We build packaging and labelling machines, and we need a compact low-inertia AC servo motor with a holding brake, a multi-turn encoder and one connector. It will drive belts and feeds directly, and our service fitters must be able to swap it on site.

1. Volume: 10,000 a year. Factory cost: under 250 euros each.
2. Output: 1.3 N m at stall, 570 W continuous in air at 40 °C, and 4 N m peaks at any speed up to 8,000 rpm.
3. Supply: our 480 V class three-phase drive, which gives up to 9 A rms for peaks. It also has a 24 V brake output.
4. Rotor inertia, brake included: under 0.35 kg cm².
5. Machine face: IEC, four M5 screws on a 63 mm circle, 40 j6 pilot. Shaft end 9 x 20 mm with a 3 mm key and an M3 end thread.
6. Shaft load: 200 N across the middle of the shaft end and 100 N along it, for 20,000 hours at a mean 3,000 rpm.
7. With power off, the brake holds 1.3 N m.
8. Position survives power-off over at least 3,000 turns, resolved to 0.002 degree.
9. One M23 connector carries power, brake and data. The cable must be able to leave toward the shaft end, the rear or either side.
10. Motors stand side by side at 62 mm pitch. Height over everything, plugged in: 110 mm. Length behind the mounting face: 245 mm with the connector turned any way, plug not counted.
11. Mass: under 2.3 kg.
12. Protection: IP 50. Some customers add a 12 x 28 x 7 shaft seal, so leave its place.

The maker should be an established small-machine firm with machining, grinding, presswork, welding, winding, painting and assembly. It should have regular suppliers of castings, forgings, plastics, rubber, powder metal, extrusions, boards, springs and standard parts.

**Design reasoning**

**A thin rotor sets the layout**

The inertia limit and the 62 mm pitch pull the same way, toward a long, thin motor. Torque grows with rotor radius squared times length, and inertia with radius to the fourth times length. I take a rotor 25.2 mm across and 75 mm long. At 1.3 N m the shear stress on its surface is 1.3 / (2π × 0.0126² × 0.075) = 17 kPa, which is reasonable without a fan. Peaks need 53 kPa.

Taken as solid steel, that cylinder weighs 0.29 kg and has ½ × 0.29 × 1.26² = 0.23 kg cm². Shaft ends, balance plates, brake and encoder parts add about 0.07. A 32 mm rotor of the same torque would be shorter, but its active part alone would reach 0.23 × (32/25.2)² = 0.37 kg cm², over the limit.

The 75 mm is three magnet rows of 25. Two rows would give only two thirds of the torque at the same loading. A fourth would push the rear-facing connector to 245.7 mm, past the length limit.

**Winding between two limits**

There are twelve teeth and ten poles, so 8,000 rpm means 667 Hz in the iron. The teeth are therefore packs of 0.35 mm electrical steel, 208 sheets each. A one-piece stator would need room in each slot for a winding needle. I split it into twelve teeth, wind each in the open and close them into a ring. Each sheet has a rib on one edge and a groove on the other to locate its neighbour.

Each tooth carries 44 turns of 0.45 mm wire, four coils in series to a phase. I estimate 0.41 N m per ampere of crest current with hot magnets, so stall takes 3.2 A. Peak torque takes about 11 A with saturation, or 7.8 A rms, and needs about 430 V at 8,000 rpm. With 36 turns the peak would take 9.5 A rms, and with 50 it would need 490 V. Both break a drive limit.

Copper loss at stall is 1.5 × 3.2² × 3.24 Ω = 50 W cold, and more when hot. Polyester liners overlap the moulded end insulators by 1.5 mm, because the wire must not see the iron at the slot ends. A printed ring joins the 24 coil ends, which saves hand wiring.

**Rotor cores and the cost aim**

The rotor iron carries a nearly steady flux, so it doesn't need thin sheets. Three sintered cores cost less than three more punched packs, and this is where the price aim decides. Each core has ten flats for bought NdFeB magnets. At 8,000 rpm a 2.2 g magnet pulls outward with about 17 N. A 0.2 mm glass band carries the ten in a row at about 6 MPa. The running gap is 0.4 mm.

**Shells that still grip when hot**

Steel shells would add nearly 1 kg to the estimated 0.5 kg of aluminium and break the mass limit. The housing is long with a constant section, so it is a 6063 extrusion, sawn, bored and tapped. A casting would need draft over 146 mm. Flutes and corner reliefs leave at least 2.5 mm of wall outside the stator bore, and the reliefs give the M5 screws a straight way in. Front flange, bearing carrier and rear cover are A380 die castings, turned or milled where they fit. At 10,000 a year the dies pay.

The stator ring is 48.09 mm across in a 48 JS7 bore. Aluminium outgrows steel by about 0.058 mm between 20 and 125 °C, which leaves 0.032 mm of grip, or 0.02 in the largest bore. The ring's own tolerance isn't set yet and must stay inside that. Heating the housing to 180 °C opens it by 0.18 mm for assembly.

**Shaft and bearings**

The bearing centres are 145 mm apart. A 200 N belt pull puts 200 × 168/145 = 232 N on the front bearing and 32 N on the rear. With 100 N along the shaft and 35 N from the wave spring, the front 6201 sees an equivalent load of 0.56 × 232 + 1.8 × 135 = 373 N. At a rating of 6.9 kN that gives (6900/373)³ = 6,300 million turns, or about 35,000 hours at 3,000 rpm.

A lip and a retaining ring hold the front bearing both ways. The rear 6000 floats against the wave spring. Bending at the front bearing is 200 N × 23 mm on a 12 mm shaft, or 27 MPa. The step behind the 9 mm end sees 28 MPa, and a little over 50 MPa in its fillet. Peak torque adds 28 MPa of shear at the step. All are easy for C45, which stands about 280 MPa in bending fatigue. The shaft steps down toward the rear from a 16 mm collar, so cores, brake and rear bearing all go on from one end.

**The brake, and the leads that must pass it**

I put the brake between rotor and rear bearing. Behind the bearing it would shed dust into the encoder's room. Six springs of 23 N clamp a phenolic disc between the armature and a fixed plate. With two faces at a mean radius of 13.7 mm and friction of 0.35, it holds 2 × 0.35 × 138 × 0.0137 = 1.3 N m. The coil must beat the springs across a 0.2 mm gap. I estimate 180 N at 120 °C and 21.6 V. Three ground spacers set that gap.

The phase and sensor leads have to get past the brake, so its top is cut flat at 20.8 mm from the axis. That leaves 3.2 mm under the housing bore at the middle. A silicone grommet closes the window above the rear bearing round the leads.

**Encoder and swivel**

The bought encoder has 18 bits (0.0014 degree) and 4,096 turns. Seventeen bits would give 0.0027 degree and miss the target. Its hollow hub is bolted to the 8 mm shaft tail. A 0.3 mm spring-steel arm stops the body turning but gives along the shaft, and slots in the arm allow alignment.

An upright socket with its plug and cable bend would not fit in the 55 mm above the housing, so I buy an angled rotatable M23 receptacle. It turns from -125 to +200 degrees, which covers all four cable directions. The leads run up its axis in a sleeve, so they twist rather than pull.

**Assembly and service**

1. Bake, insulate and wind the teeth. Close the ring, solder the printed ring and shrink the housing over the stator.
2. Fit the flange with its bearing.
3. Build the rotor with the brake and rear bearing on it, and slide it in from the rear.
4. Add the carrier, then screw the brake to it from behind.
5. Fit the earth lead, encoder, cover and connector, and stick on the hot-surface sign.

On site the fitters let the motor cool and swap it whole: four screws, the coupling and one plug. In the workshop the encoder comes out once the cover is off, but the connector's contacts must be unclipped first. The front bearing is pressed on the shaft and locked in the flange, so changing it is a workshop job.

**Check against the brief**

- Volume: not shown. For 10,000 × 12 = 120,000 wound teeth a year, winding and press times have to be worked out with the maker. Cost: not costed, so the 250 euros stay open until parts and work are quoted.
- 1.3 N m, 570 W and 4 N m: to be tested. I estimate a surface near 107 °C and an encoder near 104 °C at 570 W. The encoder's limit has to come from its maker; if it is lower, another type is needed. The motor will be too hot to touch, so it has a hot-surface sign on top of the housing, where it also shows in a row. Its manual must say: guard it wherever people can reach it, with the air inside kept to 40 °C, and let it cool before a swap.
- Drive: to be tested. I estimate 7.8 A rms, inside the limit, and 430 V for peak torque at 8,000 rpm. Mains 10% low gives only 432 V, so there is no reserve then. Question to the buyer: what does the drive still put out? If it is less, the coils need fewer turns: 40 would take about 391 V and 8.6 A rms. The 24 V brake takes 0.6 A.
- Inertia: met by calculation, about 0.30 kg cm² against 0.35.
- Machine face: met, four 5.8 mm holes on 63 mm and a 40 j6 pilot. Shaft end: met, 9 mm across and 20 mm to the shoulder, less a 0.6 mm fillet, with 3 mm key and M3 thread. The 12 mm seal track ends flush with the mounting face, because standing 0.8 mm proud it would leave only 19.2 mm. A 12 x 28 x 7 seal on the floor of its recess reaches 0.7 mm past the track, whose edge is broken by 0.3 mm. Its lip must therefore run more than 1 mm behind the seal's outer face, and whether it does has to be checked.
- Shaft load: the bearing's fatigue life is met by calculation, about 35,000 hours against 20,000. A grease for about 100 °C has still to be chosen, its life worked out with the bearing's maker, and then tested. A push inward of more than 35 N, or half that at the worst of heat and tolerances, can move the shaft back by the retaining ring's 0.1 mm of play and the bearing's own. The brief's 100 N does so; if the machine can't take that, a shim at the ring removes the 0.1 mm, but not the bearing's own play.
- Brake: missed. It holds 1.3 N m on paper with no reserve, and friction below 0.34 loses it. A load that slips could hurt someone, so before release the brake needs stronger springs and a longer coil to beat them, at some cost in length and mass. The model doesn't have them yet. At a friction of 0.25, for example, the springs would have to press with 1.3 / (2 × 0.25 × 0.0137) = 190 N, more than the coil's 180 N. The lining's lowest friction has to come from its maker. Then springs, coil and armature have to be worked out for it, and the holding torque tested. The disc's play on its hub also lets the shaft turn about 1.3 degrees each way.
- Position: met, 4,096 turns against 3,000 and 0.0014 degree against 0.002.
- Connector: met for all four directions on a motor that stands alone. In a row at 62 mm pitch the next motor's connector blocks the side exits, so the cable must leave to the front or rear there. Question to the buyer: does any motor within a row need a side exit? That would take a wider pitch. Lead life under repeated twisting is to be tested.
- Size: met. The flange is 55 mm wide for the 62 mm pitch, the height 97 mm of 110 with a plug up to 30 mm across, and the length 203.7 mm, or 220.7 mm with the connector facing rearward. Turned a little off that, a corner of its mouth reaches about 222 mm of the 245.
- Mass: about 2.0 kg by estimate, to be weighed.
- IP 50: to be tested. O-rings seal the shell joints and the connector, and the shaft relies on the sealed bearing. The seal's recess is there, 28 mm across and 8.4 mm deep.
- Insulation: the wire's path to the iron at the slot ends is only 1.85 mm and relies on the resin, so every stator gets a high-voltage test. Before release, cut samples must show that the resin fills the seams.

design.py (build123d, millimetres) builds the pieces and their assembly, and ends with product, the parts list, where each made piece names the folder of its shop programs. Its other words: bodies: what moves as one, the first standing still; joins: how the copies of a body hold; joints: a tree, each at 0 in the pose drawn; after: joints that move first; holds_by: the pair that keeps a setting, or hand, or load; flexible: thin and springy; stops: copies that meet at the end of a range; springs: their two ends; cables: drawn only; order: each copy with the way it comes from, and how far; show: about six seconds of the product at work; stands: false if it is held, hung or bolted down; mounted: what a wall, door or bench holds; beside: lies by the product; in_place: wound, tied or threaded where it sits; carries: the load of its use; yearly: how many are made in a year; spec: the ratings, loads, sizes and flows of such a product; drives: what moves each axis; tools: tool points with their payload; tolerances: datums, sizes and fits that matter, by piece. Part 1 of 2:

FILE: design.py
"""Low-inertia AC servo motor: 63 mm bolt circle, three magnet stacks, holding brake, multi-turn encoder, one M23 connector."""
from math import asin, cos, degrees, radians, sin, tan

from build123d import *


# A motor piece has z along the shaft toward the rear, and y up. A size that ends in _AT is measured from the mounting face.
DRAFT, CORE_DRAFT, CORE_FILLET = 1, 2, 0.6
LEAD_IN, EDGE_BREAK = 0.5, 0.3
SPIGOT_PLAY, COVER_PLAY, PRESS, BEARING_PRESS = 0.04, 0.15, 0.02, 0.01  # on the diameter
STATOR_SHRINK, BALANCE_PRESS = 0.09, 0.04  # aluminium and brass outgrow iron, and both fits must still grip at 125 C

# Front flange: IEC 60072 face, bolt circle 63, pilot 40 j6
SQUARE, CORNER_R, FLANGE_T = 55, 5, 9
AXIS_HEIGHT = SQUARE / 2
BOLT_CIRCLE, BOLT_HOLE = 63, 5.8
PILOT_D, PILOT_H, RELIEF_W, RELIEF_DEPTH = 40, 2.1, 1.5, 0.2
SEAL_D, SEAL_FLOOR, LIP_D = 28, 6.3, 25  # the recess takes a DIN 3760 shaft seal 12 x 28 x 7
FRONT_BEARING, FRONT_BEARING_AT = (12, 32, 10), 8
HUB_D, HUB_END = 37.4, 21.2  # 2.4 short of the live end turns
CIRCLIP_D, CIRCLIP_T, CIRCLIP_GROOVE_W = 33.7, 1.2, 1.3  # DIN 472 for a bore of 32
FLANGE_POCKET_R, FLANGE_POCKET_FLOOR, FLANGE_RIBS, RIB_W = 21.4, 6.5, 8, 2.5

# Screws that join flange, housing, carrier and cover
TIE_R, TIE_ANGLES = 27, (60, 120, 210, 330)
COVER_SCREW_R, COVER_SCREW_ANGLES = 28.5, (30, 150, 240, 300)
M3_CLEAR, M3_BORE, M3_BORE_DEPTH = 3.4, 5.9, 3.6
TIE_THREAD, TIE_DRILL = 8, 10.5

# Spigots, sealed by O-rings of 1 mm cord
SPIGOT_L, CORD, GROOVE_W, GROOVE_DEPTH, GROOVE_FROM = 4.5, 1, 1.6, 0.75, 1.2

# Housing
HALF_WIDTH, FLUTE_R, FLUTE_ANGLE, RIB_EDGE_R = 27.3, 5, 15.2, 0.6
CARRIER_AT, COVER_AT, REAR_AT = 155, 164, 203.7
HOUSING_L = CARRIER_AT - FLANGE_T
BORE_D, FRONT_BORE_D = 48, 47
SIGN_SIDE, SIGN_T, SIGN_AT = 25, 0.2, 40  # the hot-surface sign lies on the top, which has no flutes

# Stator: twelve wound teeth, each a pack of punched segments
TEETH, FIRST_TOOTH, STACK_AT, STACKS, STACK_L = 12, 22.5, 28.4, 3, 25
CORE_L = STACKS * STACK_L
SHEETS, SHEET_T = 208, 0.35  # each sheet with its insulating coat
PACK_L = SHEETS * SHEET_T
PACK_AT = STACK_AT + (CORE_L - PACK_L) / 2
LINER_LAP = 1.5  # at each end the liners stand out of the pack and lap the insulator's foot
COIL_AT, COIL_L = PACK_AT - LINER_LAP, PACK_L + 2 * LINER_LAP  # the straight of the coil and of its liners
STATOR_BORE, TOOTH_W, YOKE_X, KEY_RIB_R, KEY_RIB_D = 26, 3.4, 21, 22.9, 1
SHOE_ROOT_X, SHOE_TIP_X, SHOE_W = 14.45, 13.4, 5.2
PEG_X, PEG_HOLE, PEG_L, TOOTH_PLAY = 22, 1.5, 2, 0.15
LINER_T, LINER_X, LINER_LEGS = 0.35, 14.5, (3.6, 5.2)
WIRE_D, VARNISH, WIRE_PITCH, LEAD_BEND_R, CHEEKS_X = 0.45, 0.02, 0.46, 1.05, (14.85, 20.6)
LAYERS = ((0, 11), (11, 1), (1, 10), (10, 1), (1, 6))  # each layer's first and last row, counted from the yoke: 44 turns
COIL_INSIDE = TOOTH_W / 2 + LINER_T
CHEEK_H, POST_H, CAP_R, INNER_CHEEK_W, INNER_CHEEK_R = 4.6, 6.5, 23.35, 6.6, 0.4
PIN_R, PIN_ANGLE, PIN_D, PIN_L, PIN_DEPTH, PIN_HOLE = 22, 7.5, 1, 7, 2.6, 1.1
RING_D, RING_BORE, RING_T = 46.9, 26.6, 1.6
RING_AT = COIL_AT + COIL_L + POST_H
RING_HOLE, PHASE_PAD_R, PHASE_PAD_ANGLES = 1.3, 17.8, (72, 90, 108)
SENSOR_R, SENSOR_ANGLE, SENSOR_D, SENSOR_L, SENSOR_HOLE = 15.95, 82.5, 2, 2.8, 2.4
SENSOR_AT = COIL_AT + COIL_L + COIL_INSIDE + (len(LAYERS) - 1) * WIRE_PITCH  # it stands on the end turns, beside their last layer
COLLAR_W = 13.5

# Rotor: ten poles, north and south by turns
POLES, AIR_GAP, BAND_T, MAGNET_T, MAGNET_W = 10, 0.4, 0.2, 2.2, 5.6
ROTOR_D = STATOR_BORE - 2 * AIR_GAP
MAGNET_R = ROTOR_D / 2 - BAND_T
MAGNET_X = MAGNET_R - MAGNET_T
ROTOR_RIB_R, BALANCE_T = 10.9, 3

# Shaft: IEC 60072 end 9 x 20 with a DIN 6885 keyway
END_D, END_L, END_SHOULDER_AT, END_FILLET = 9, 20, 0, 0.6
KEY_W, KEYWAY_W, KEYWAY_DEPTH, KEYWAY_L = 3, 2.98, 1.8, 14
KEY_L = 13
END_THREAD, END_DRILL, END_CENTRE_D = 9, 11.5, 4.6
COLLAR_D, CORE_SEAT_D, BRAKE_SEAT_D, NECK_D, TAIL_D = 16, 14, 12.5, 12, 8
BALANCE_BORE = CORE_SEAT_D + PRESS - BALANCE_PRESS
REAR_BEARING, REAR_BEARING_AT = (10, 26, 8), 154
TAIL_AT, TAIL_END_AT, TAIL_THREAD, TAIL_DRILL, TAIL_CENTRE_D = 163, 179, 10, 13, 5

# Holding brake
BRAKE_D, BRAKE_BORE, BRAKE_L, BRAKE_AT, BRAKE_FLAT, BRAKE_SPIGOT_L = 45, 14, 20, 126, 20.8, 1.5
BRAKE_COIL = (22, 33, 15)  # the pocket's inside, outside and depth
BRAKE_GAP, ARMATURE_T, DISC_T, PLATE_T, DISC_D, PLATE_BORE = 0.2, 2.8, 2.6, 1.8, 33, 22.5  # finished faces hold the gap within 0.03
SPACER_D, SPACER_BORE, SPACER_L = 5, 3.1, BRAKE_GAP + ARMATURE_T + DISC_T
ARMATURE_AT, DISC_AT = BRAKE_AT - BRAKE_GAP - ARMATURE_T, BRAKE_AT - SPACER_L
PLATE_AT = DISC_AT - PLATE_T
BRAKE_SCREW_R, BRAKE_SCREW_ANGLES, BRAKE_THREAD = 19.5, (30, 150, 270), 7.5
SPRINGS, SPRING_D, SPRING_WIRE, SPRING_COILS, SPRING_FREE, SPRING_HOLE, SPRING_DEPTH = 6, 3.9, 0.7, 10, 14.3, 4.2, 11
SPRING_L = SPRING_DEPTH + BRAKE_GAP
BRAKE_LEAD_R, BRAKE_LEAD_HOLE = 15, 2.6
DRIVE_SQUARE, DRIVE_CORNER_R, DRIVE_PLAY, BRAKE_HUB_AT, BRAKE_HUB_L = 17, 4, 0.2, 115.5, 7

# Rear bearing carrier
CARRIER_T = COVER_AT - CARRIER_AT
NOSE_D, NOSE_L, BOSS_D = 32, CARRIER_AT - BRAKE_AT - BRAKE_L, 6.4
CARRIER_BACK, SEAT_FLOOR, CARRIER_BORE = 13, 8.5, 20
CARRIER_POCKET_R, CARRIER_POCKET_FLOOR = 21.4, 9.5
CARRIER_POCKETS = ((42, 66), (189, 221), (227, 258), (282, 313), (319, 351))
WINDOW_R, WINDOW_ANGLES = 22.2, (70, 107)  # the leads' way over the rear bearing
GROMMET_L, LANE_R, LANE_PITCH, LANE_HOLES = 4, 19.25, 6.7, (1.3, 1.6, 1.6, 1.3, 1.3)  # U, thermistor, brake, V, W
LANES = [sum(WINDOW_ANGLES) / 2 + k * LANE_PITCH for k in range(-2, 3)]
NOTCH_W, NOTCH_FLOOR = 6, -3
BRAKE_SCREW_SINK, CORED_HOLE, CORED_HOLE_ANGLES = 10, 4.2, (13, 132, 168)
EARTH_R, EARTH_ANGLE, EARTH_THREAD, LUG_T, LUG_BARREL_R = 17.3, 117, 6.5, 0.6, 21.7
EARTH_WASHER = (6, 3.2, 0.4)  # DIN 6798 A
WAVE_D, WAVE_BORE, WAVE_T, WAVE_SQUEEZE = 25.4, 20.4, 0.3, 0.7  # 35 N; heat and tolerances take 0.35 of the squeeze

# Encoder and torque arm
ENCODER_D, ENCODER_L, ENCODER_AT, ENCODER_BASE_L = 39.3, 28, 172.5, 9
ENCODER_HUB_D, ENCODER_HUB_OUT, ENCODER_BOLT_AT = 12, 4, 191
ENCODER_BOARD_Z, PLUG_Z, PLUG_SIZE, PLUG_TOP = 11, 15, (7, 5, 4), 22.4
ENCODER_SCREW_R, ENCODER_SCREW_ANGLES = 11, (90, 270)
ARM_WASHER = (6, 2.7, 0.5)  # ISO 7089; it holds the arm's ring off the encoder, free to flex
ARM_T, ARM_BEND_R, ARM_RING_D, ARM_BORE, ARM_W, ARM_CRANK_X, ARM_TIP_R, ARM_CORNER_R = 0.3, 1.2, 28, 15, 10, 16.5, 23.7, 1
ARM_SCREW_R, ARM_SCREW_ANGLES, ARM_SLOT_W, ARM_SLOT_L, ARM_HOLE, ARM_THREAD = 21.65, (0, 180), 2.2, 4, 2.7, 5
ARM_AT = CARRIER_AT + CARRIER_BACK
ARM_H = ENCODER_AT - ARM_WASHER[2] - ARM_AT

# Rear cover
COVER_L, RIM_T, COVER_D, PAD_W, PAD_EDGE_R, COVER_EDGE_R = REAR_AT - COVER_AT, 6.5, 51.5, 34.2, 2.5, 1
COVER_WALL, COVER_ROOM_D, COVER_BORE_L, PAD_HOLE = 2.2, 47.3, 7, 18

# Connector: M23 x 1 angled receptacle; z is up from the pad, and the mouth looks toward -y
SWIVEL_AT, SWIVEL_RANGE = 180.8, (-125, 200)
BASE_W, BASE_T, BASE_SCREWS, BASE_CONE_H, BASE_H, BASE_NECK_D = 28.4, 4.8, 22.6, 10.6, 13.3, 25.6
BASE_THREAD, BASE_DRILL = 4, 4.8  # blind, since they lie outside the base's seal
SWIVEL_D, SWIVEL_FLOOR, SWIVEL_CLIP_Z, SWIVEL_CLIP_T, SWIVEL_SEAL_Z = 22, 4, 6, 0.8, 10.8
BASE_SEAL = (20, 1.5)
BUNDLE_R, SLEEVE_D, SLEEVE_WALL, SLEEVE_L, SLEEVE_Z = 1.8, 5.8, 0.4, 9, 4  # the leads twist as one bundle on the swivel's axis
COLUMN_D, BARREL_Z, ELBOW_TOP, ELBOW_FRONT, MOUTH = 26.4, 27.2, 42.2, 21.5, 39.9
BARREL_COLLAR_D, BARREL_THREAD_D, BARREL_NOSE_D, INSERT_D, INSERT_FLOOR = 26.4, 23, 21.5, 20.2, 9.5
BARREL_L = MOUTH - ELBOW_FRONT
CONTACT_TIP, CONTACT_L, POWER_PIN_D, SIGNAL_PIN_D = 1, 21, 2, 1
POWER_PINS = {"A": (-6.2, 0), "B": (-3, 5), "C": (3, 5), "PE": (6.2, 0)}
SIGNAL_PINS = {"E": (0, 0), "H": (0, -3.6), "F": (0, -7), "G": (3.1, -5.5)}
SPARE_PIN = (-3.1, -5.5)

# Socket cap screws, ISO 4762: head and key by thread
CAP_SCREWS = {2: (3.8, 1.5), 2.5: (4.5, 2), 3: (5.5, 2.5), 4: (7, 3)}
RING_SHARE, BALL_SHARE = 0.32, 0.24  # of a ball bearing's outside less its bore

UP = (Align.CENTER, Align.CENTER, Align.MIN)
DOWN = (Align.CENTER, Align.CENTER, Align.MAX)
OUTWARD = (Align.MIN, Align.CENTER)


def polar(r, angle):
    return r * cos(radians(angle)), r * sin(radians(angle))


def ring_of(r, angles, z=0):
    return [(*polar(r, angle), z) for angle in angles]


def lean(length, angle=DRAFT):
    return length * tan(radians(angle))


def circles(part, d, *heights):
    """The round edges of that diameter at those heights."""
    return [e for e in part.edges().filter_by(GeomType.CIRCLE)
            if abs(2 * e.radius - d) < 0.005 and any(abs(e.arc_center.Z - z) < 0.005 for z in heights)]


def annulus(outside, inside, z=0):
    with BuildSketch(Plane.XY.offset(z)) as ring:
        Circle(outside / 2)
        Circle(inside / 2, mode=Mode.SUBTRACT)
    return ring.sketch


def half_section(*corners):
    with BuildSketch(Plane.XZ) as section:
        Polygon(*corners, align=None)
    return section.sketch


def sector(inner, outer, start, end, z, corner):
    with BuildSketch(Plane.XY.offset(z)) as pocket:
        Polygon((0, 0), polar(2 * outer, start), polar(2 * outer, end), align=None)
        Circle(outer, mode=Mode.INTERSECT)
        Circle(inner, mode=Mode.SUBTRACT)
        fillet(pocket.vertices(), corner)
    return pocket.sketch


def ribbed_section():
    """The outline of housing, carrier and cover rim: corners relieved for the mounting screws, two flutes in each side but the top."""
    relief = polar(BOLT_CIRCLE / 2, 45)[0] - FLUTE_R
    with BuildSketch() as section:
        Rectangle(2 * HALF_WIDTH, 2 * HALF_WIDTH)
        with GridLocations(2 * relief + 4 * FLUTE_R, 2 * relief + 4 * FLUTE_R, 2, 2):
            RectangleRounded(4 * FLUTE_R, 4 * FLUTE_R, FLUTE_R, mode=Mode.SUBTRACT)
        with Locations(ring_of(BOLT_CIRCLE / 2, [side + way * FLUTE_ANGLE for side in (0, 180, 270) for way in (-1, 1)])):
            Circle(FLUTE_R, mode=Mode.SUBTRACT)
        fillet(section.vertices().filter_by(lambda v: max(abs(v.X), abs(v.Y)) > HALF_WIDTH - 0.01), RIB_EDGE_R)
    return section.sketch


# ---------------------------------------------------------------- frame

def flange_pockets(stock=0):
    """Cored pockets that leave ribs between the bearing hub and the spigot"""
    pitch, rib = 360 / FLANGE_RIBS, RIB_W / radians(HUB_D / 2)
    with BuildPart() as pockets:
        for k in range(FLANGE_RIBS):
            mouth = sector(HUB_D / 2 + 0.1, FLANGE_POCKET_R, (k - 0.5) * pitch + rib / 2, (k + 0.5) * pitch - rib / 2, FLANGE_T + SPIGOT_L, 1)
            extrude(mouth, amount=FLANGE_POCKET_FLOOR - FLANGE_T - SPIGOT_L, taper=CORE_DRAFT)
        fillet(pockets.edges().group_by(Axis.Z)[0], CORE_FILLET)
        with Locations(ring_of(TIE_R, COVER_SCREW_ANGLES, FLANGE_T + stock)):
            Cone(1.5, 1.5 + lean(6.5 + stock, 3), 6.5 + stock, align=DOWN)
    return pockets.part


def make_front_flange():
    _, seat, width = FRONT_BEARING
    spigot = FRONT_BORE_D - SPIGOT_PLAY
    with BuildPart() as flange:
        with BuildSketch():
            RectangleRounded(SQUARE, SQUARE, CORNER_R)
        extrude(amount=FLANGE_T, taper=DRAFT)
        Cylinder(PILOT_D / 2, PILOT_H, align=DOWN)
        Cylinder(spigot / 2, FLANGE_T + SPIGOT_L, align=UP)
        with BuildSketch(Plane.XY.offset(FLANGE_T + SPIGOT_L)):
            Circle(HUB_D / 2)
        extrude(amount=HUB_END - FLANGE_T - SPIGOT_L, taper=CORE_DRAFT)
        add(flange_pockets(), mode=Mode.SUBTRACT)
        Hole(LIP_D / 2)
        with Locations((0, 0, SEAL_FLOOR)):
            Cylinder(SEAL_D / 2, FLANGE_T, align=DOWN, mode=Mode.SUBTRACT)
        with Locations((0, 0, FRONT_BEARING_AT)):
            Cylinder(seat / 2, HUB_END, align=UP, mode=Mode.SUBTRACT)
        chamfer(circles(flange, PILOT_D, -PILOT_H) + circles(flange, seat, HUB_END) + circles(flange, spigot, FLANGE_T + SPIGOT_L), LEAD_IN)
        chamfer(circles(flange, SEAL_D, -PILOT_H), EDGE_BREAK)
        extrude(annulus(CIRCLIP_D, LIP_D, FRONT_BEARING_AT + width), amount=CIRCLIP_GROOVE_W, mode=Mode.SUBTRACT)
        extrude(annulus(SQUARE, spigot - 2 * GROOVE_DEPTH, FLANGE_T + GROOVE_FROM), amount=GROOVE_W, mode=Mode.SUBTRACT)
        extrude(annulus(PILOT_D + 2 * RELIEF_W, PILOT_D), amount=RELIEF_DEPTH, mode=Mode.SUBTRACT)
        with PolarLocations(BOLT_CIRCLE / 2, 4, 45):
            Hole(BOLT_HOLE / 2)
        with Locations(ring_of(TIE_R, TIE_ANGLES)):
            Hole(M3_CLEAR / 2)
            Hole(M3_BORE / 2, M3_BORE_DEPTH)
    return flange.part


def make_housing():
    with BuildPart() as housing:
        extrude(ribbed_section(), amount=HOUSING_L)
        Hole(FRONT_BORE_D / 2)
        with Locations((0, 0, PACK_AT - FLANGE_T)):  # the stator stops on this shoulder
            Cylinder(BORE_D / 2, HOUSING_L, align=UP, mode=Mode.SUBTRACT)
        chamfer(circles(housing, FRONT_BORE_D, 0) + circles(housing, BORE_D, HOUSING_L), LEAD_IN)
        with Locations(ring_of(TIE_R, TIE_ANGLES) + ring_of(TIE_R, TIE_ANGLES, HOUSING_L)):
            Hole(3 / 2, TIE_THREAD)
            Hole(2.5 / 2, TIE_DRILL)
    return housing.part


def make_warning_sign():
    with BuildPart() as sign:
        with BuildSketch() as outline:
            RegularPolygon(SIGN_SIDE / 3 ** 0.5, 3, rotation=90)
            fillet(outline.vertices(), 1.5)
        extrude(amount=SIGN_T)
    return sign.part


def carrier_nose(stock=0):
    """The hub's nose and the three bosses that carry the brake"""
    with BuildPart() as nose:
        with BuildSketch(Plane.XY.offset(-SPIGOT_L)) as outline:
            Circle(NOSE_D / 2)
            for angle in BRAKE_SCREW_ANGLES:
                SlotCenterPoint(polar(BRAKE_SCREW_R / 2, angle), polar(BRAKE_SCREW_R, angle), BOSS_D)
            fillet(outline.vertices().filter_by(lambda v: abs(Vector(v).length - NOSE_D / 2) < 0.01 and abs(v.Y) > 0.01), 1)
        extrude(amount=SPIGOT_L - NOSE_L - stock, taper=CORE_DRAFT)
    return nose.part


def window_mouth(z):
    return sector(NOSE_D / 2 + 0.3, WINDOW_R, *WINDOW_ANGLES, z, 1.2)


def carrier_pockets():
    """Cored pockets, the window for all leads and the notch for the brake's"""
    with BuildPart() as pockets:
        for start, end in CARRIER_POCKETS:
            extrude(sector(NOSE_D / 2 + 0.3, CARRIER_POCKET_R, start, end, -SPIGOT_L, 1.5), amount=SPIGOT_L + CARRIER_POCKET_FLOOR, taper=CORE_DRAFT)
        fillet(pockets.edges().group_by(Axis.Z)[-1], CORE_FILLET)
        extrude(window_mouth(-SPIGOT_L), amount=SPIGOT_L + CARRIER_BACK + 1, taper=CORE_DRAFT)
        with Locations(ring_of(BRAKE_SCREW_R, CORED_HOLE_ANGLES, -SPIGOT_L)):
            Cone(CORED_HOLE / 2, CORED_HOLE / 2 - 0.6, SPIGOT_L + CARRIER_T - 1, align=UP)
        with BuildSketch(Plane.XY.offset(-NOSE_L - 1)):
            with Locations((0, BRAKE_LEAD_R)):
                Rectangle(NOTCH_W, 9)
        extrude(amount=NOSE_L + 1 + NOTCH_FLOOR, taper=CORE_DRAFT)
    return pockets.part


def make_bearing_carrier():
    seat, spigot, cover_spigot = REAR_BEARING[1], BORE_D - SPIGOT_PLAY, BORE_D - COVER_PLAY
    with BuildPart() as carrier:
        extrude(ribbed_section(), amount=CARRIER_T, taper=DRAFT)
        Cylinder(spigot / 2, SPIGOT_L, align=DOWN)
        Cylinder(cover_spigot / 2, CARRIER_BACK, align=UP)
        add(carrier_nose())
        Hole(CARRIER_BORE / 2)
        with Locations((0, 0, SEAT_FLOOR)):
            Cylinder(seat / 2, SEAT_FLOOR + NOSE_L, align=DOWN, mode=Mode.SUBTRACT)
        chamfer(circles(carrier, spigot, -SPIGOT_L) + circles(carrier, cover_spigot, CARRIER_BACK) + circles(carrier, seat, -NOSE_L), LEAD_IN)
        add(carrier_pockets(), mode=Mode.SUBTRACT)
        extrude(annulus(SQUARE, spigot - 2 * GROOVE_DEPTH, -GROOVE_FROM), amount=-GROOVE_W, mode=Mode.SUBTRACT)
        with Locations(ring_of(TIE_R, TIE_ANGLES, CARRIER_T)):
            Hole(M3_CLEAR / 2)
            Hole(M3_BORE / 2, M3_BORE_DEPTH)
        with Locations(ring_of(BRAKE_SCREW_R, BRAKE_SCREW_ANGLES, CARRIER_BACK)):
            CounterBoreHole(M3_CLEAR / 2, M3_BORE / 2, BRAKE_SCREW_SINK)
        with Locations(ring_of(COVER_SCREW_R, COVER_SCREW_ANGLES)):
            Hole(3 / 2)
        with Locations(ring_of(EARTH_R, [EARTH_ANGLE], CARRIER_BACK)):
            Hole(3 / 2, EARTH_THREAD)
            Hole(2.5 / 2, EARTH_THREAD + 2)
        with Locations(ring_of(ARM_SCREW_R, ARM_SCREW_ANGLES, CARRIER_BACK)):
            Hole(2 / 2, ARM_THREAD)
            Hole(1.6 / 2, ARM_THREAD + 2)
    return carrier.part


def make_lead_grommet():
    """Wedged in the tapered window, it closes on the leads and keeps brake dust from the encoder"""
    with BuildPart() as grommet:
        extrude(window_mouth(0), amount=GROMMET_L)
        for angle, d in zip(LANES, LANE_HOLES):
            with Locations(polar(LANE_R, angle)):
                Hole(d / 2)
    return grommet.part


def cover_shell(stock=0):
    """The cover's outside as cast: lobed rim, round tail and connector pad."""
    with BuildPart() as shell:
        with BuildSketch() as tail:
            Circle(COVER_D / 2)
            RectangleRounded(PAD_W, HALF_WIDTH + lean(COVER_L) + 0.2, PAD_EDGE_R + lean(COVER_L), align=(Align.CENTER, Align.MIN))
            fillet(tail.vertices().filter_by(lambda v: abs(Vector(v).length - COVER_D / 2) < 0.01 and v.Y > 1), 1.5)
        extrude(amount=COVER_L, taper=DRAFT)
        fillet(shell.edges().group_by(Axis.Z)[-1], COVER_EDGE_R)
        extrude(ribbed_section(), amount=RIM_T, taper=DRAFT)
        if stock:
            extrude(shell.faces().sort_by(Axis.Z)[0], amount=stock)
    return shell.part


def cover_room():
    with BuildPart() as room:
        with BuildSketch(Plane.XY.offset(-1)):
            Circle(COVER_ROOM_D / 2)
        extrude(amount=COVER_L - COVER_WALL + 1, taper=DRAFT)
        fillet(room.edges().group_by(Axis.Z)[-1], 1.5)
    return room.part


def make_rear_cover():
    pad = Plane((0, HALF_WIDTH, SWIVEL_AT - COVER_AT), x_dir=(1, 0, 0), z_dir=(0, 1, 0))
    with BuildPart() as cover:
        add(cover_shell())
        add(cover_room(), mode=Mode.SUBTRACT)
        with Locations(pad):
            Box(SQUARE, 2 * COVER_L, 5, align=UP, mode=Mode.SUBTRACT)
            Hole(PAD_HOLE / 2, 9)
            with GridLocations(BASE_SCREWS, BASE_SCREWS, 2, 2):
                Hole(3 / 2, BASE_THREAD)
                Hole(2.5 / 2, BASE_DRILL)
        Hole(BORE_D / 2, COVER_BORE_L)
        Hole(BORE_D / 2 + GROOVE_DEPTH, GROOVE_W)  # the O-ring's seat
        chamfer(circles(cover, BORE_D + 2 * GROOVE_DEPTH, 0), EDGE_BREAK)
        with Locations(ring_of(COVER_SCREW_R, COVER_SCREW_ANGLES)):
            Hole(M3_CLEAR / 2)
    return cover.part


# ---------------------------------------------------------------- stator

def make_stator_segment():
    """One lamination of a tooth with its share of the yoke; the rib on one edge lies in the next segment's groove."""
    half = 180 / TEETH
    side = [(STATOR_BORE / 2 - 1, SHOE_W / 2), (SHOE_TIP_X, SHOE_W / 2), (SHOE_ROOT_X, TOOTH_W / 2), (YOKE_X, TOOTH_W / 2),
            (YOKE_X, lean(YOKE_X, half)), polar(BORE_D, half)]
    with BuildPart() as segment:
        with BuildSketch() as outline:
            Polygon(*[(x, -y) for x, y in side], *side[::-1], align=None)
            Circle((BORE_D + STATOR_SHRINK) / 2, mode=Mode.INTERSECT)
            Circle(STATOR_BORE / 2, mode=Mode.SUBTRACT)
            fillet(outline.vertices().filter_by(lambda v: abs(v.X - YOKE_X) < 0.01 and abs(v.Y) < TOOTH_W), 2 * LINER_T)
            with Locations(polar(KEY_RIB_R, half)):
                Circle((KEY_RIB_D - TOOTH_PLAY) / 2)
            with Locations(polar(KEY_RIB_R, -half)):
                Circle(KEY_RIB_D / 2, mode=Mode.SUBTRACT)
            with Locations((PEG_X, 0)):
                Circle(PEG_HOLE / 2, mode=Mode.SUBTRACT)
        extrude(amount=SHEET_T)
    return segment.part


def make_end_insulator():
    """A crown for the end turns between two cheeks, on a foot that carries the tooth's outline on between the liners.
    The outer cheek has two terminal pockets and a post for the connection ring."""
    inner, outer = CHEEKS_X
    with BuildPart() as cap:
        with BuildSketch():
            with Locations((outer, 0)):
                Rectangle(4, 2 * LINER_LEGS[1], align=OUTWARD)
            Circle(CAP_R, mode=Mode.INTERSECT)
            with Locations((SHOE_TIP_X, 0)):
                RectangleRounded(inner - SHOE_TIP_X, INNER_CHEEK_W, INNER_CHEEK_R, align=OUTWARD)
        extrude(amount=CHEEK_H, taper=DRAFT)
        with BuildSketch(Plane.YZ.offset(inner - 0.5)):
            Circle(COIL_INSIDE)
            Rectangle(2 * COIL_INSIDE, COIL_INSIDE, align=(Align.CENTER, Align.MIN), mode=Mode.INTERSECT)
        extrude(amount=outer - inner + 1)
        with BuildSketch(Plane.XY.offset(CHEEK_H)):
            with Locations((PEG_X, 0)):
                Circle(1)
        extrude(amount=POST_H - CHEEK_H, taper=DRAFT)
        with BuildSketch() as foot:
            with Locations((YOKE_X, 0)):
                Rectangle(4, 2 * LINER_LEGS[1], align=OUTWARD)
            Circle(CAP_R, mode=Mode.INTERSECT)
            with Locations((SHOE_TIP_X, 0)):
                RectangleRounded(LINER_X - SHOE_TIP_X, INNER_CHEEK_W, INNER_CHEEK_R, align=OUTWARD)
                Rectangle(YOKE_X - SHOE_TIP_X, TOOTH_W, align=OUTWARD)
            fillet(foot.vertices().filter_by(lambda v: v.X > LINER_X - 0.01 and abs(abs(v.Y) - TOOTH_W / 2) < 0.01), 2 * LINER_T)
        extrude(amount=-LINER_LAP)
        chamfer(cap.edges().group_by(Axis.Z)[0], EDGE_BREAK)  # it leads the foot in between the liners
        with BuildSketch(Plane.XY.offset(-LINER_LAP)):
            with Locations((PEG_X, 0)):
                Circle((PEG_HOLE - TOOTH_PLAY) / 2)
        extrude(amount=-PEG_L, taper=DRAFT)
        with Locations(ring_of(PIN_R, (-PIN_ANGLE, PIN_ANGLE), CHEEK_H)):
            Hole(PIN_HOLE / 2, PIN_DEPTH)
    return cap.part


def make_slot_liner():
    wall, (short, long) = TOOTH_W / 2, LINER_LEGS
    with BuildPart() as liner:
        with BuildSketch() as section:
            Polygon((LINER_X, short), (LINER_X, wall), (YOKE_X, wall), (YOKE_X, long), (YOKE_X - LINER_T, long),
                    (YOKE_X - LINER_T, COIL_INSIDE), (LINER_X + LINER_T, COIL_INSIDE), (LINER_X + LINER_T, short), align=None)
            fillet(section.vertices().filter_by(lambda v: abs(v.Y - COIL_INSIDE) < 0.01), LINER_T)
            fillet(section.vertices().group_by(Axis.Y)[0], 2 * LINER_T)
        extrude(amount=COIL_L)
    return liner.part


def wire_place(row, layer, side):
    return Vector(CHEEKS_X[1] - 0.05 - (row + 0.5) * WIRE_PITCH, side * (COIL_INSIDE + (layer + 0.5) * WIRE_PITCH), 0)


def coil_runs():
    """Where each turn runs down one side of the tooth, and up the other."""
    return [(wire_place(row, layer, -1), wire_place(row + step, layer, 1))
            for layer, (first, last) in enumerate(LAYERS) for step in [1 if last > first else -1] for row in range(first, last, step)]


def coil_lead(foot, side):
    """A coil end rises over the cheek and lies against its terminal pin: the bend's start, the bend's end, the tip."""
    to_pin = Vector(*polar(PIN_R, side * PIN_ANGLE)) - foot
    way = to_pin.normalized().rotate(Axis.Z, -side * degrees(asin((PIN_D + WIRE_D) / 2 / to_pin.length)))
    knee = foot + Vector(0, 0, COIL_L + CHEEK_H + LEAD_BEND_R)
    return knee - Vector(0, 0, LEAD_BEND_R), knee + way * LEAD_BEND_R, knee + way * (to_pin.length + WIRE_D)


def coil_path():
    """The wire's centre line: down one side of the tooth, round the front insulator, back up the other side and round the rear one."""
    runs = coil_runs()
    start, end, rear = coil_lead(runs[0][0], -1), coil_lead(runs[-1][1], 1), Vector(0, 0, COIL_L)
    edges = [Edge.make_line(start[2], start[1]), Edge.make_tangent_arc(start[1], start[1] - start[2], start[0])]
    for k, (down, up) in enumerate(runs):
        top, onward = (up + rear, runs[k + 1][0] + rear) if k + 1 < len(runs) else end[:2]
        edges += [Edge.make_line(edges[-1] @ 1, down), Edge.make_tangent_arc(down, (0, 0, -1), up),
                  Edge.make_line(up, top), Edge.make_tangent_arc(top, (0, 0, 1), onward)]
    return edges + [Edge.make_line(end[1], end[2])]


def make_coil():
    """Two bundles in the slots, bonded by their varnish, with the end turns and both leads."""
    edges = coil_path()
    ends = [edges[:3], edges[-3:], *[[turn] for turn in edges[3:-3:2]]]
    with BuildPart() as coil:
        with BuildSketch(mode=Mode.PRIVATE) as wires:
            with Locations([place for run in coil_runs() for place in run]):
                Circle(WIRE_D / 2 + VARNISH)
        extrude([Face(bundle.outer_wire()) for bundle in wires.faces()], amount=COIL_L, dir=(0, 0, 1))
        add([Solid.sweep(Face(Wire.make_circle(WIRE_D / 2, Plane(end[0] @ 0, z_dir=end[0] % 0))), Wire(end)) for end in ends])
    return coil.part


def make_pin(d, length):
    with BuildPart() as pin:
        Cylinder(d / 2, length, align=UP)
        chamfer(pin.edges().filter_by(GeomType.CIRCLE), d / 8)
    return pin.part


def make_sleeve(outside, inside, length):
    with BuildPart() as sleeve:
        extrude(annulus(outside, inside), amount=length)
    return sleeve.part


TOOTH_ANGLES = [FIRST_TOOTH + k * 360 / TEETH for k in range(TEETH)]
PIN_ANGLES = [angle + way * PIN_ANGLE for angle in TOOTH_ANGLES for way in (-1, 1)]


def make_connection_ring():
    """A printed ring that joins the 24 coil ends into three phases and their star."""
    with BuildPart() as ring:
        extrude(annulus(RING_D, RING_BORE), amount=RING_T)
        with Locations(ring_of(PIN_R, PIN_ANGLES) + ring_of(PHASE_PAD_R, PHASE_PAD_ANGLES)):
            Hole(RING_HOLE / 2)
        with Locations(polar(SENSOR_R, SENSOR_ANGLE)):
            Hole(SENSOR_HOLE / 2)
    return ring.part


def make_insulating_collar():
    """Film between the live terminal pins and the housing."""
    return make_sleeve(BORE_D - 0.05, BORE_D - 0.05 - 2 * LINER_T, COLLAR_W)


# ---------------------------------------------------------------- rotor

# Each step of the shaft: diameter, from, to
SHAFT_STEPS = [(END_D, -END_L, END_SHOULDER_AT),
               (FRONT_BEARING[0] + BEARING_PRESS, END_SHOULDER_AT, FRONT_BEARING_AT + FRONT_BEARING[2]),
               (COLLAR_D, FRONT_BEARING_AT + FRONT_BEARING[2], STACK_AT - BALANCE_T),
               (CORE_SEAT_D + PRESS, STACK_AT - BALANCE_T, BRAKE_HUB_AT),
               (BRAKE_SEAT_D + PRESS, BRAKE_HUB_AT, BRAKE_AT),
               (NECK_D, BRAKE_AT, REAR_BEARING_AT),
               (REAR_BEARING[0] + BEARING_PRESS, REAR_BEARING_AT, TAIL_AT),
               (TAIL_D - 0.02, TAIL_AT, TAIL_END_AT)]
SHAFT_CHAMFERS = (LEAD_IN, EDGE_BREAK, 0, EDGE_BREAK, (BRAKE_SEAT_D + PRESS - NECK_D) / 2 - 0.01, 0, EDGE_BREAK, EDGE_BREAK)


def make_shaft():
    with BuildPart() as shaft:
        for d, start, end in SHAFT_STEPS:
            with Locations((0, 0, start)):
                Cylinder(d / 2, end - start, align=UP)
        for (d, start, end), size in zip(SHAFT_STEPS, SHAFT_CHAMFERS):
            if size:
                chamfer(circles(shaft, d, start if start <= 0 else end), size)
        fillet(circles(shaft, END_D, END_SHOULDER_AT), END_FILLET)
        for end, thread, core, depth, drilled, mouth in ((Plane((0, 0, -END_L), z_dir=(0, 0, -1)), 3, 2.5, END_THREAD, END_DRILL, END_CENTRE_D),
                                                         (Plane.XY.offset(TAIL_END_AT), 4, 3.3, TAIL_THREAD, TAIL_DRILL, TAIL_CENTRE_D)):
            with Locations(end):  # tapped centre hole, DIN 332 D
                CounterSinkHole(thread / 2, mouth / 2, depth, 60)
                Hole(core / 2, drilled)
        with BuildSketch(Plane.XZ.offset(END_D / 2 - KEYWAY_DEPTH)):
            with Locations((0, -END_L)):
                SlotCenterToCenter(2 * KEYWAY_L, KEYWAY_W, rotation=90)
        extrude(amount=KEY_W, mode=Mode.SUBTRACT)
    return shaft.part


def make_key():
    """Supplied with the motor; the keyway stays empty until the coupling is fitted"""
    with BuildPart() as key:
        with BuildSketch():
            SlotOverall(KEY_L, KEY_W, rotation=90)
        extrude(amount=KEY_W)
    return key.part


def make_rotor_core(bore=CORE_SEAT_D):
    """Ten flats between ribs that space the magnets."""
    with BuildPart() as core:
        with BuildSketch():
            Circle(ROTOR_RIB_R)
            with PolarLocations(MAGNET_X, POLES):
                Rectangle(MAGNET_T, MAGNET_W + 0.1, align=OUTWARD, mode=Mode.SUBTRACT)
            Circle(bore / 2, mode=Mode.SUBTRACT)
        extrude(amount=STACK_L)
    return core.part


def make_magnet():
    with BuildPart() as magnet:
        with BuildSketch():
            with Locations((MAGNET_X, 0)):
                Rectangle(2 * MAGNET_T, MAGNET_W, align=OUTWARD)
            Circle(MAGNET_R, mode=Mode.INTERSECT)
        extrude(amount=STACK_L)
    return magnet.part


def make_balance_plate():
    with BuildPart() as plate:
        extrude(annulus(2 * MAGNET_R, BALANCE_BORE), amount=BALANCE_T)
        chamfer(plate.edges().filter_by(GeomType.CIRCLE), EDGE_BREAK)
    return plate.part


# ---------------------------------------------------------------- brake

def make_brake_body():
    inside, outside, depth = BRAKE_COIL
    spigot = REAR_BEARING[1] - SPIGOT_PLAY
    with BuildPart() as body:
        Cylinder(BRAKE_D / 2, BRAKE_L, align=UP)
        Cylinder(spigot / 2, BRAKE_L + BRAKE_SPIGOT_L, align=UP)
        chamfer(circles(body, BRAKE_D, 0, BRAKE_L) + circles(body, spigot, BRAKE_L + BRAKE_SPIGOT_L), EDGE_BREAK)
        Hole(BRAKE_BORE / 2)
        extrude(annulus(outside, inside), amount=depth, mode=Mode.SUBTRACT)
        with Locations((0, BRAKE_FLAT, 0)):  # the phase and sensor leads pass over this flat
            Box(BRAKE_D, BRAKE_D, BRAKE_L, align=(Align.CENTER, Align.MIN, Align.MIN), mode=Mode.SUBTRACT)
        with PolarLocations(BRAKE_SCREW_R, SPRINGS):
            Hole(SPRING_HOLE / 2, SPRING_DEPTH)
        with Locations(ring_of(BRAKE_SCREW_R, BRAKE_SCREW_ANGLES) + ring_of(BRAKE_SCREW_R, BRAKE_SCREW_ANGLES, BRAKE_L)):
            Hole(3 / 2, BRAKE_THREAD)
        with Locations(ring_of(BRAKE_SCREW_R, BRAKE_SCREW_ANGLES)):
            Hole(2.5 / 2)
        with Locations((0, BRAKE_LEAD_R)):
            Hole(BRAKE_LEAD_HOLE / 2)
    return body.part


def brake_plate(bore, notch, thickness):
    with BuildPart() as plate:
        with BuildSketch() as outline:
            Circle(BRAKE_D / 2)
            for angle in BRAKE_SCREW_ANGLES:
                SlotCenterPoint(polar(BRAKE_D / 2, angle), polar(BRAKE_SCREW_R, angle), notch, mode=Mode.SUBTRACT)
            fillet(outline.vertices().filter_by(lambda v: abs(Vector(v).length - BRAKE_D / 2) < 0.01 and abs(v.Y) > 0.01), round(thickness) / 2)
            with Locations((0, BRAKE_FLAT)):
                Rectangle(BRAKE_D, BRAKE_D, align=(Align.CENTER, Align.MIN), mode=Mode.SUBTRACT)
            Circle(bore / 2, mode=Mode.SUBTRACT)
        extrude(amount=thickness)
    return plate.part


def make_armature():
    """It slides on the three spacers, which take its torque."""
    return brake_plate(BRAKE_BORE, SPACER_D + 0.2, ARMATURE_T)


def make_fixed_plate():
    return brake_plate(PLATE_BORE, SPACER_BORE + 0.1, PLATE_T)


def make_friction_disc():
    with BuildPart() as disc:
        with BuildSketch():
            Circle(DISC_D / 2)
            RectangleRounded(DRIVE_SQUARE + DRIVE_PLAY, DRIVE_SQUARE + DRIVE_PLAY, DRIVE_CORNER_R, mode=Mode.SUBTRACT)
        extrude(amount=DISC_T)
    return disc.part


def make_brake_hub():
    with BuildPart() as hub:
        with BuildSketch():
            RectangleRounded(DRIVE_SQUARE, DRIVE_SQUARE, DRIVE_CORNER_R)
        extrude(amount=BRAKE_HUB_L)
        Hole(BRAKE_SEAT_D / 2)
        chamfer(circles(hub, BRAKE_SEAT_D, 0, BRAKE_HUB_L), EDGE_BREAK)
    return hub.part


def make_brake_spacer():
    return make_sleeve(SPACER_D, SPACER_BORE, SPACER_L)


def make_brake_spring():
    return make_sleeve(SPRING_D, SPRING_D - 2 * SPRING_WIRE, SPRING_L)


# ---------------------------------------------------------------- encoder

def make_torque_arm():
    """A ring under the encoder with two cranked wings: stiff about the shaft, soft along it."""
    top, inside, outside = ARM_H, ARM_CRANK_X, ARM_CRANK_X + ARM_T
    half = [(inside, top - ARM_T), (inside, 0), (ARM_TIP_R + 1, 0), (ARM_TIP_R + 1, ARM_T), (outside, ARM_T), (outside, top)]
    with BuildPart() as arm:
        with BuildSketch(Plane.XZ) as section:
            Polygon(*half, *[(-x, z) for x, z in half[::-1]], align=None)
            for corners, radius in (((half[0], half[4]), ARM_BEND_R), ((half[1], half[5]), ARM_BEND_R + ARM_T)):
                fillet(section.vertices().filter_by(lambda v: any(abs(abs(v.X) - x) + abs(v.Y - z) < 0.01 for x, z in corners)), radius)
        extrude(amount=ARM_RING_D, both=True)
        with BuildSketch() as outline:
            Circle(ARM_TIP_R)
            Rectangle(SQUARE, ARM_W, mode=Mode.INTERSECT)
            Circle(ARM_RING_D / 2)
            fillet(outline.vertices().filter_by(lambda v: abs(abs(v.Y) - ARM_W / 2) < 0.01), ARM_CORNER_R)
            Circle(ARM_BORE / 2, mode=Mode.SUBTRACT)
            with Locations(ring_of(ENCODER_SCREW_R, ENCODER_SCREW_ANGLES)):
                Circle(ARM_HOLE / 2, mode=Mode.SUBTRACT)
            with Locations(ring_of(ARM_SCREW_R, ARM_SCREW_ANGLES)):
                SlotOverall(ARM_SLOT_L, ARM_SLOT_W, rotation=90, mode=Mode.SUBTRACT)
        extrude(amount=top, mode=Mode.INTERSECT)
    return arm.part


def make_encoder_body():
    with BuildPart() as body:
        extrude(annulus(ENCODER_D, ENCODER_HUB_D + 0.1), amount=ENCODER_BASE_L)
        extrude(annulus(ENCODER_D - 1.2, ENCODER_D - 5), amount=ENCODER_BOARD_Z)
        with Locations((0, 0, ENCODER_BASE_L)):
            Hole(ENCODER_D / 2 - 2.5, 1.5)
        with Locations(ring_of(ENCODER_SCREW_R, ENCODER_SCREW_ANGLES)):
            Hole(2.5 / 2, 6)
        chamfer(circles(body, ENCODER_D, 0), LEAD_IN)
    return body.part


def make_encoder_hub():
    """The blind hollow shaft with its code disc."""
    with BuildPart() as hub:
        extrude(annulus(ENCODER_HUB_D, 4.3, -ENCODER_HUB_OUT), amount=ENCODER_BOLT_AT - ENCODER_AT + ENCODER_HUB_OUT)
        extrude(annulus(ENCODER_D - 8, TAIL_D, ENCODER_BASE_L - 0.5), amount=1)
        with Locations((0, 0, TAIL_END_AT - ENCODER_AT)):
            Cylinder(TAIL_D / 2, ENCODER_L, align=DOWN, mode=Mode.SUBTRACT)
        chamfer(circles(hub, TAIL_D, -ENCODER_HUB_OUT), LEAD_IN)
    return hub.part


def make_encoder_board():
    wide, long, high = PLUG_SIZE
    with BuildPart() as board:
        extrude(annulus(ENCODER_D - 1.4, ENCODER_HUB_D + 2), amount=1.2)
        with Locations((0, 0, 1.2)):
            with PolarLocations(13, 5, 150, 300):
                Box(6, 6, 1.2, align=UP)
            with Locations((0, 16)):  # the keyed socket
                Box(wide + 1.6, 4.6, high + 1.6, align=UP)
        with Locations((0, PLUG_TOP - long / 2, PLUG_Z - ENCODER_BOARD_Z)):
            add(make_encoder_plug(), mode=Mode.SUBTRACT)
    return board.part


def make_encoder_cap():
    length = ENCODER_L - ENCODER_BASE_L
    with BuildPart() as cap:
        Cylinder(ENCODER_D / 2, length, align=UP)
        fillet(circles(cap, ENCODER_D, length), 1)
        Cylinder(ENCODER_D / 2 - 0.6, length - 0.8, align=UP, mode=Mode.SUBTRACT)
        Hole(4.5)
        with Locations((0, ENCODER_D / 2, 0)):
            Box(PLUG_SIZE[0] + 2, 4, PLUG_Z - ENCODER_BASE_L + 3, align=UP, mode=Mode.SUBTRACT)
    return cap.part


def make_encoder_plug():
    with BuildPart() as plug:
        Box(*PLUG_SIZE)
        chamfer(plug.edges().filter_by(Axis.Y).group_by(Axis.Z)[-1], 0.8)  # the key against wrong mating
    return plug.part


def make_earth_lug():
    """A ring terminal whose crimp barrel stands beside the encoder."""
    reach = LUG_BARREL_R - EARTH_R
    with BuildPart() as lug:
        with BuildSketch():
            Circle(2.8)
            SlotCenterPoint((reach / 2, 0), (reach, 0), 2.6)
            Circle(1.6, mode=Mode.SUBTRACT)
        extrude(amount=LUG_T)
        with Locations((reach, 0, 0)):
            Cylinder(1.2, 4, align=UP)
        with Locations((reach, 0, 4)):
            Hole(0.7, 2.5)
    return lug.part


# ---------------------------------------------------------------- connector

STOP_SPAN = (360 - SWIVEL_RANGE[1] + SWIVEL_RANGE[0]) / 2


def swivel_lug(start):
    """One of the two lugs that end the swivel's travel"""
    with BuildSketch() as lug:
        Polygon((0, 0), polar(SWIVEL_D, start), polar(SWIVEL_D, start + STOP_SPAN), align=None)
        Circle(SWIVEL_D / 2 + 1, mode=Mode.INTERSECT)
        Circle(PAD_HOLE / 2, mode=Mode.SUBTRACT)
    return lug.sketch


def make_connector_base():
    bore, cord = BASE_SEAL
    with BuildPart() as base:
        with Locations((0, 0, BASE_T)):
            Cone(17.6, 14.1, BASE_CONE_H - BASE_T, align=UP)
        Box(2 * BASE_W, 2 * BASE_W, BASE_T, align=UP)
        with BuildSketch():
            RectangleRounded(BASE_W, BASE_W, 2.5)
        extrude(amount=BASE_H, mode=Mode.INTERSECT)
        Cylinder(BASE_NECK_D / 2, BASE_H, align=UP)
        with Locations((0, 0, BASE_H)), GridLocations(BASE_SCREWS, BASE_SCREWS, 2, 2):
            CounterBoreHole(3.2 / 2, 3.1, BASE_H - BASE_T)
        with Locations((0, 0, BASE_H)):
            CounterBoreHole(PAD_HOLE / 2, SWIVEL_D / 2, BASE_H - SWIVEL_FLOOR + 2)
        chamfer(circles(base, SWIVEL_D, BASE_H), LEAD_IN)
        extrude(annulus(SWIVEL_D + 1.2, PAD_HOLE, SWIVEL_CLIP_Z - 0.05), amount=SWIVEL_CLIP_T + 0.1, mode=Mode.SUBTRACT)
        extrude(swivel_lug(STOP_SPAN + SWIVEL_RANGE[1]), amount=SWIVEL_FLOOR - 0.2)
        extrude(annulus(bore + 2 * cord + 1, bore - 0.2), amount=0.77 * cord, mode=Mode.SUBTRACT)
    return base.part


ELBOW_FACE = Plane((0, -ELBOW_FRONT, BARREL_Z), x_dir=(1, 0, 0), z_dir=(0, -1, 0))


def elbow_head(r, grooves=()):
    """The level part of the elbow: a round with a ridge on top and a rounded back."""
    with BuildPart() as head:
        with BuildSketch(ELBOW_FACE):
            Circle(r)
            Polygon(polar(r - 0.2, 130), polar(r - 0.2, 50), polar(r + 3, 75), polar(r + 3, 105), align=None)
            for angle in grooves:
                with Locations(ring_of(r + 0.3, (angle, 180 - angle))):
                    Circle(0.7, mode=Mode.SUBTRACT)
        extrude(amount=-ELBOW_FRONT - r - 1)
        with BuildSketch():
            with Locations((0, r + 0.1)):
                RectangleRounded(2 * r + 0.2, 2 * COLUMN_D, r - 3, align=(Align.CENTER, Align.MAX))
        extrude(amount=2 * BARREL_Z, mode=Mode.INTERSECT)
    return head.part


def make_connector_elbow():
    r, front = COLUMN_D / 2, ELBOW_FACE
    with BuildPart() as elbow:
        add(elbow_head(r, grooves=(26, 38, 46)))
        with BuildSketch(Plane.YZ):  # the lid ends in a curved seam
            with BuildLine():
                seam = ThreePointArc((6, 35), (-3, 24.5), (-ELBOW_FRONT, 15.5))
                Polyline(seam @ 1, (-ELBOW_FRONT, 50), (COLUMN_D, 50), (COLUMN_D, 35), seam @ 0)
            make_face()
        extrude(amount=COLUMN_D, both=True, mode=Mode.INTERSECT)
        add(elbow_head(r - 0.5))
        revolve(half_section((0, BASE_H + 0.1), (r - 0.3, BASE_H + 0.1), (r, BASE_H + 0.4), (r - 0.7, BARREL_Z), (0, BARREL_Z)), Axis.Z)
        with BuildSketch(Plane.YZ):  # the ridge falls toward the barrel
            Polygon((-ELBOW_FRONT - 1, BARREL_Z + 13), (r + 1, ELBOW_TOP), (r + 1, 50), (-ELBOW_FRONT - 1, 50), align=None)
        extrude(amount=COLUMN_D, both=True, mode=Mode.SUBTRACT)
        with Locations((-r - 1.3, -12, BARREL_Z), (r + 1.3, -12, BARREL_Z)):  # grip flats
            Box(4, 5, 10, mode=Mode.SUBTRACT)
        with Locations((0, 9, ELBOW_TOP)):  # the lid screw's recess
            Hole(2.8, 2.5)
        with Locations((0, -19, BARREL_Z + 13.2)):
            Hole(1.3, 0.6)
        # The spigot, with its grooves for snap ring and seal, and its stop lug
        extrude(annulus(SWIVEL_D - 0.1, PAD_HOLE, SWIVEL_FLOOR), amount=BASE_H)
        extrude(annulus(COLUMN_D, SWIVEL_D - 2.2, SWIVEL_CLIP_Z), amount=SWIVEL_CLIP_T, mode=Mode.SUBTRACT)
        extrude(annulus(COLUMN_D, SWIVEL_D - 2 * GROOVE_DEPTH - 0.1, SWIVEL_SEAL_Z), amount=GROOVE_W / 2, both=True, mode=Mode.SUBTRACT)
        with BuildSketch(Plane.XY.offset(SWIVEL_FLOOR)):
            add(swivel_lug(0))
            Circle(SWIVEL_D / 2 - 0.2, mode=Mode.INTERSECT)
        extrude(amount=-1.8)
        Cylinder(PAD_HOLE / 2, BARREL_Z + 7, align=UP, mode=Mode.SUBTRACT)
        with BuildSketch(front):
            Circle(9.4)
        extrude(amount=-ELBOW_FRONT, mode=Mode.SUBTRACT)
        with Locations(front):
            Hole(BARREL_NOSE_D / 2, 4)
    return elbow.part


def make_swivel_ring():
    """The snap ring that keeps the elbow captive in the base"""
    with BuildPart() as ring:
        extrude(annulus(SWIVEL_D + 1, SWIVEL_D - 1.1), amount=SWIVEL_CLIP_T)
        Box(4, SWIVEL_D, 2, align=(Align.CENTER, Align.MIN, Align.CENTER), mode=Mode.SUBTRACT)
    return ring.part

def make_connector_barrel():
    """The mouth lies at z = 0; the M23 x 1 thread is interrupted for the plug's quarter-turn lock."""
    nose, crest, collar, bore = BARREL_NOSE_D / 2, BARREL_THREAD_D / 2, BARREL_COLLAR_D / 2, INSERT_D / 2
    thread = [corner for k in range(8) for corner in ((crest, -4.6 - k), (crest - 0.5, -5 - k), (crest, -5.4 - k))]
    with BuildPart() as barrel:
        revolve(half_section((bore, 0), (nose - 0.3, 0), (nose, -0.3), (nose, -3), (crest, -3.6), *thread, (crest, -12.8), (nose, -13),
                             (nose, -14), (crest, -14.3), (crest, -16.3), (collar - 0.4, -16.3), (collar, -16.7), (collar, -BARREL_L),
                             (nose, -BARREL_L), (nose, -BARREL_L - 4), (bore, -BARREL_L - 4)), Axis.Z)
        with BuildSketch():
            for angle in (0, 40, 140, 180, 230, 310):
                SlotCenterPoint(polar(crest, angle), polar(crest + 2, angle), 3.2)
            Circle(nose + 0.1, mode=Mode.SUBTRACT)
        extrude(amount=-13.5, mode=Mode.SUBTRACT)
    return barrel.part


def make_connector_insert():
    with BuildPart() as insert:
        Cylinder(INSERT_D / 2, BARREL_L, align=DOWN)
        with BuildSketch():
            Circle(INSERT_D / 2 - 0.7)
            with Locations((0, INSERT_D / 2)):  # the key, and four guide ribs
                Rectangle(4.4, 3.2, mode=Mode.SUBTRACT)
            for angle in (25, 155, 215, 325):
                with Locations(polar(INSERT_D / 2, angle)):
                    Rectangle(2.6, 3.4, rotation=angle, mode=Mode.SUBTRACT)
        extrude(amount=-INSERT_FLOOR, mode=Mode.SUBTRACT)
        for spots, d in ((POWER_PINS.values(), POWER_PIN_D), ([*SIGNAL_PINS.values(), SPARE_PIN], SIGNAL_PIN_D)):
            with Locations([(x, y, -INSERT_FLOOR) for x, y in spots]):
                Cylinder(d / 2 + 1, 0.8, align=UP)
                Hole(d / 2)
    return insert.part


def make_contact(d):
    with BuildPart() as contact:
        Cylinder(d / 2, CONTACT_L, align=DOWN)
        fillet(circles(contact, d, 0), 0.45 * d)
        with Locations((0, 0, -CONTACT_L)):  # the crimp barrel
            Cylinder(d / 2 + 0.4, CONTACT_L + CONTACT_TIP - BARREL_L, align=UP)
    return contact.part


# ---------------------------------------------------------------- standard parts

def make_screw(d, length):
    head, key = CAP_SCREWS[d]
    with BuildPart() as screw:
        Cylinder(head / 2, d, align=UP)
        Cylinder(d / 2, length, align=DOWN)
        chamfer(circles(screw, head, d) + circles(screw, d, -length), d / 10)
        with BuildSketch(Plane.XY.offset(d)):
            RegularPolygon(key / 2, 6, major_radius=False)
        extrude(amount=-0.55 * d, mode=Mode.SUBTRACT)
    return screw.part


def make_inner_ring(bore, outside, width):
    with BuildPart() as ring:
        extrude(annulus(bore + RING_SHARE * (outside - bore), bore), amount=width)
        chamfer(circles(ring, bore, 0, width), EDGE_BREAK)
        with Locations((0, 0, width / 2)):
            Torus((bore + outside) / 4, BALL_SHARE * (outside - bore) / 2 + 0.02, mode=Mode.SUBTRACT)
    return ring.part


def make_outer_ring(bore, outside, width):
    """With the row of balls and both seals, which lie below the faces."""
    with BuildPart() as ring:
        extrude(annulus(outside, bore + RING_SHARE * (outside - bore) + 0.2), amount=width)
        chamfer(circles(ring, outside, 0, width), EDGE_BREAK)
        with Locations((0, 0, width / 2)):
            Torus((bore + outside) / 4, BALL_SHARE * (outside - bore) / 2)
        with Locations((0, 0, 0), (0, 0, width)):
            Hole((outside - RING_SHARE * (outside - bore)) / 2, 0.2)
    return ring.part


def make_circlip():
    with BuildPart() as clip:
        with BuildSketch():
            Circle(CIRCLIP_D / 2)
            with Locations((0, 0.6)):
                Circle(CIRCLIP_D / 2 - 2.6, mode=Mode.SUBTRACT)
            with Locations(ring_of(13.4, (70, 110))):
                Circle(2.4)
                Circle(1.25, mode=Mode.SUBTRACT)
            Rectangle(5, CIRCLIP_D, align=(Align.CENTER, Align.MIN), mode=Mode.SUBTRACT)
        extrude(amount=CIRCLIP_T)
    return clip.part


WAVE_ROOM = CARRIER_AT + SEAT_FLOOR - REAR_BEARING_AT - REAR_BEARING[2]


def make_wave_spring():
    """Three waves, higher than their room by the preload."""
    rise = (WAVE_ROOM + WAVE_SQUEEZE - WAVE_T) / 2
    rims = [Edge.make_spline([Vector(*polar(r, a), rise * cos(radians(3 * a)) - WAVE_T / 2) for a in range(0, 360, 15)],
                             periodic=True, parameters=list(range(25))) for r in (WAVE_BORE / 2, WAVE_D / 2)]
    with BuildPart() as spring:
        add(Solid.extrude(Face.make_surface_from_curves(*rims), (0, 0, WAVE_T)))
    return spring.part


def make_o_ring(bore, cord):
    with BuildPart() as ring:
        Torus((bore + cord) / 2, cord / 2)
    return ring.part


# ---------------------------------------------------------------- places

MOTOR = Plane((0, 0, AXIS_HEIGHT), x_dir=(-1, 0, 0), z_dir=(0, 1, 0)).location
PAD = Pos(0, SWIVEL_AT, AXIS_HEIGHT + HALF_WIDTH)
SOCKET = PAD * Pos(0, -MOUTH, BARREL_Z) * Rot(90, 0, 0)
FORWARD = Rot(180, 0, 0)
SPRING_ANGLES = [k * 360 / SPRINGS for k in range(SPRINGS)]


def at(station, angle=0, r=0):
    return MOTOR * Rot(0, 0, angle) * Pos(r, 0, station)


def spot(place, x=0, y=0, z=0):
    return [round(v, 3) for v in (place * Pos(x, y, z)).position]


if __name__ == "__main__":
    segment, rotor_core, magnet = make_stator_segment(), make_rotor_core(), make_magnet()
    insulator, liner, coil, terminal = make_end_insulator(), make_slot_liner(), make_coil(), make_pin(PIN_D, PIN_L)
    balance_plate, spacer, brake_spring, arm_washer = make_balance_plate(), make_brake_spacer(), make_brake_spring(), make_sleeve(*ARM_WASHER)
    power_pin, signal_pin = make_contact(POWER_PIN_D), make_contact(SIGNAL_PIN_D)
    m3x8, m3x12, m3x16, m2x4, m25x5 = make_screw(3, 8), make_screw(3, 12), make_screw(3, 16), make_screw(2, 4), make_screw(2.5, 5)
    seal_stretch = GROOVE_DEPTH + CORD
    assembly = Compound(children=[
        at(FLANGE_T) * make_housing(),  # Housing-1
        at(0) * make_front_flange(),  # Front flange-1
        at(CARRIER_AT) * make_bearing_carrier(),  # Bearing carrier-1
        at(COVER_AT) * make_rear_cover(),  # Rear cover-1
        Pos(0, SIGN_AT, AXIS_HEIGHT + HALF_WIDTH) * make_warning_sign(),  # Warning sign-1
        *[at(M3_BORE_DEPTH, a, TIE_R) * FORWARD * m3x12 for a in TIE_ANGLES],  # Flange screw
        *[at(COVER_AT - M3_BORE_DEPTH, a, TIE_R) * m3x12 for a in TIE_ANGLES],  # Carrier screw
        *[at(COVER_AT + RIM_T, a, COVER_SCREW_R) * m3x12 for a in COVER_SCREW_ANGLES],  # Cover screw
        at(FLANGE_T + GROOVE_FROM + GROOVE_W / 2) * make_o_ring(FRONT_BORE_D - seal_stretch, CORD),  # Flange O-ring-1
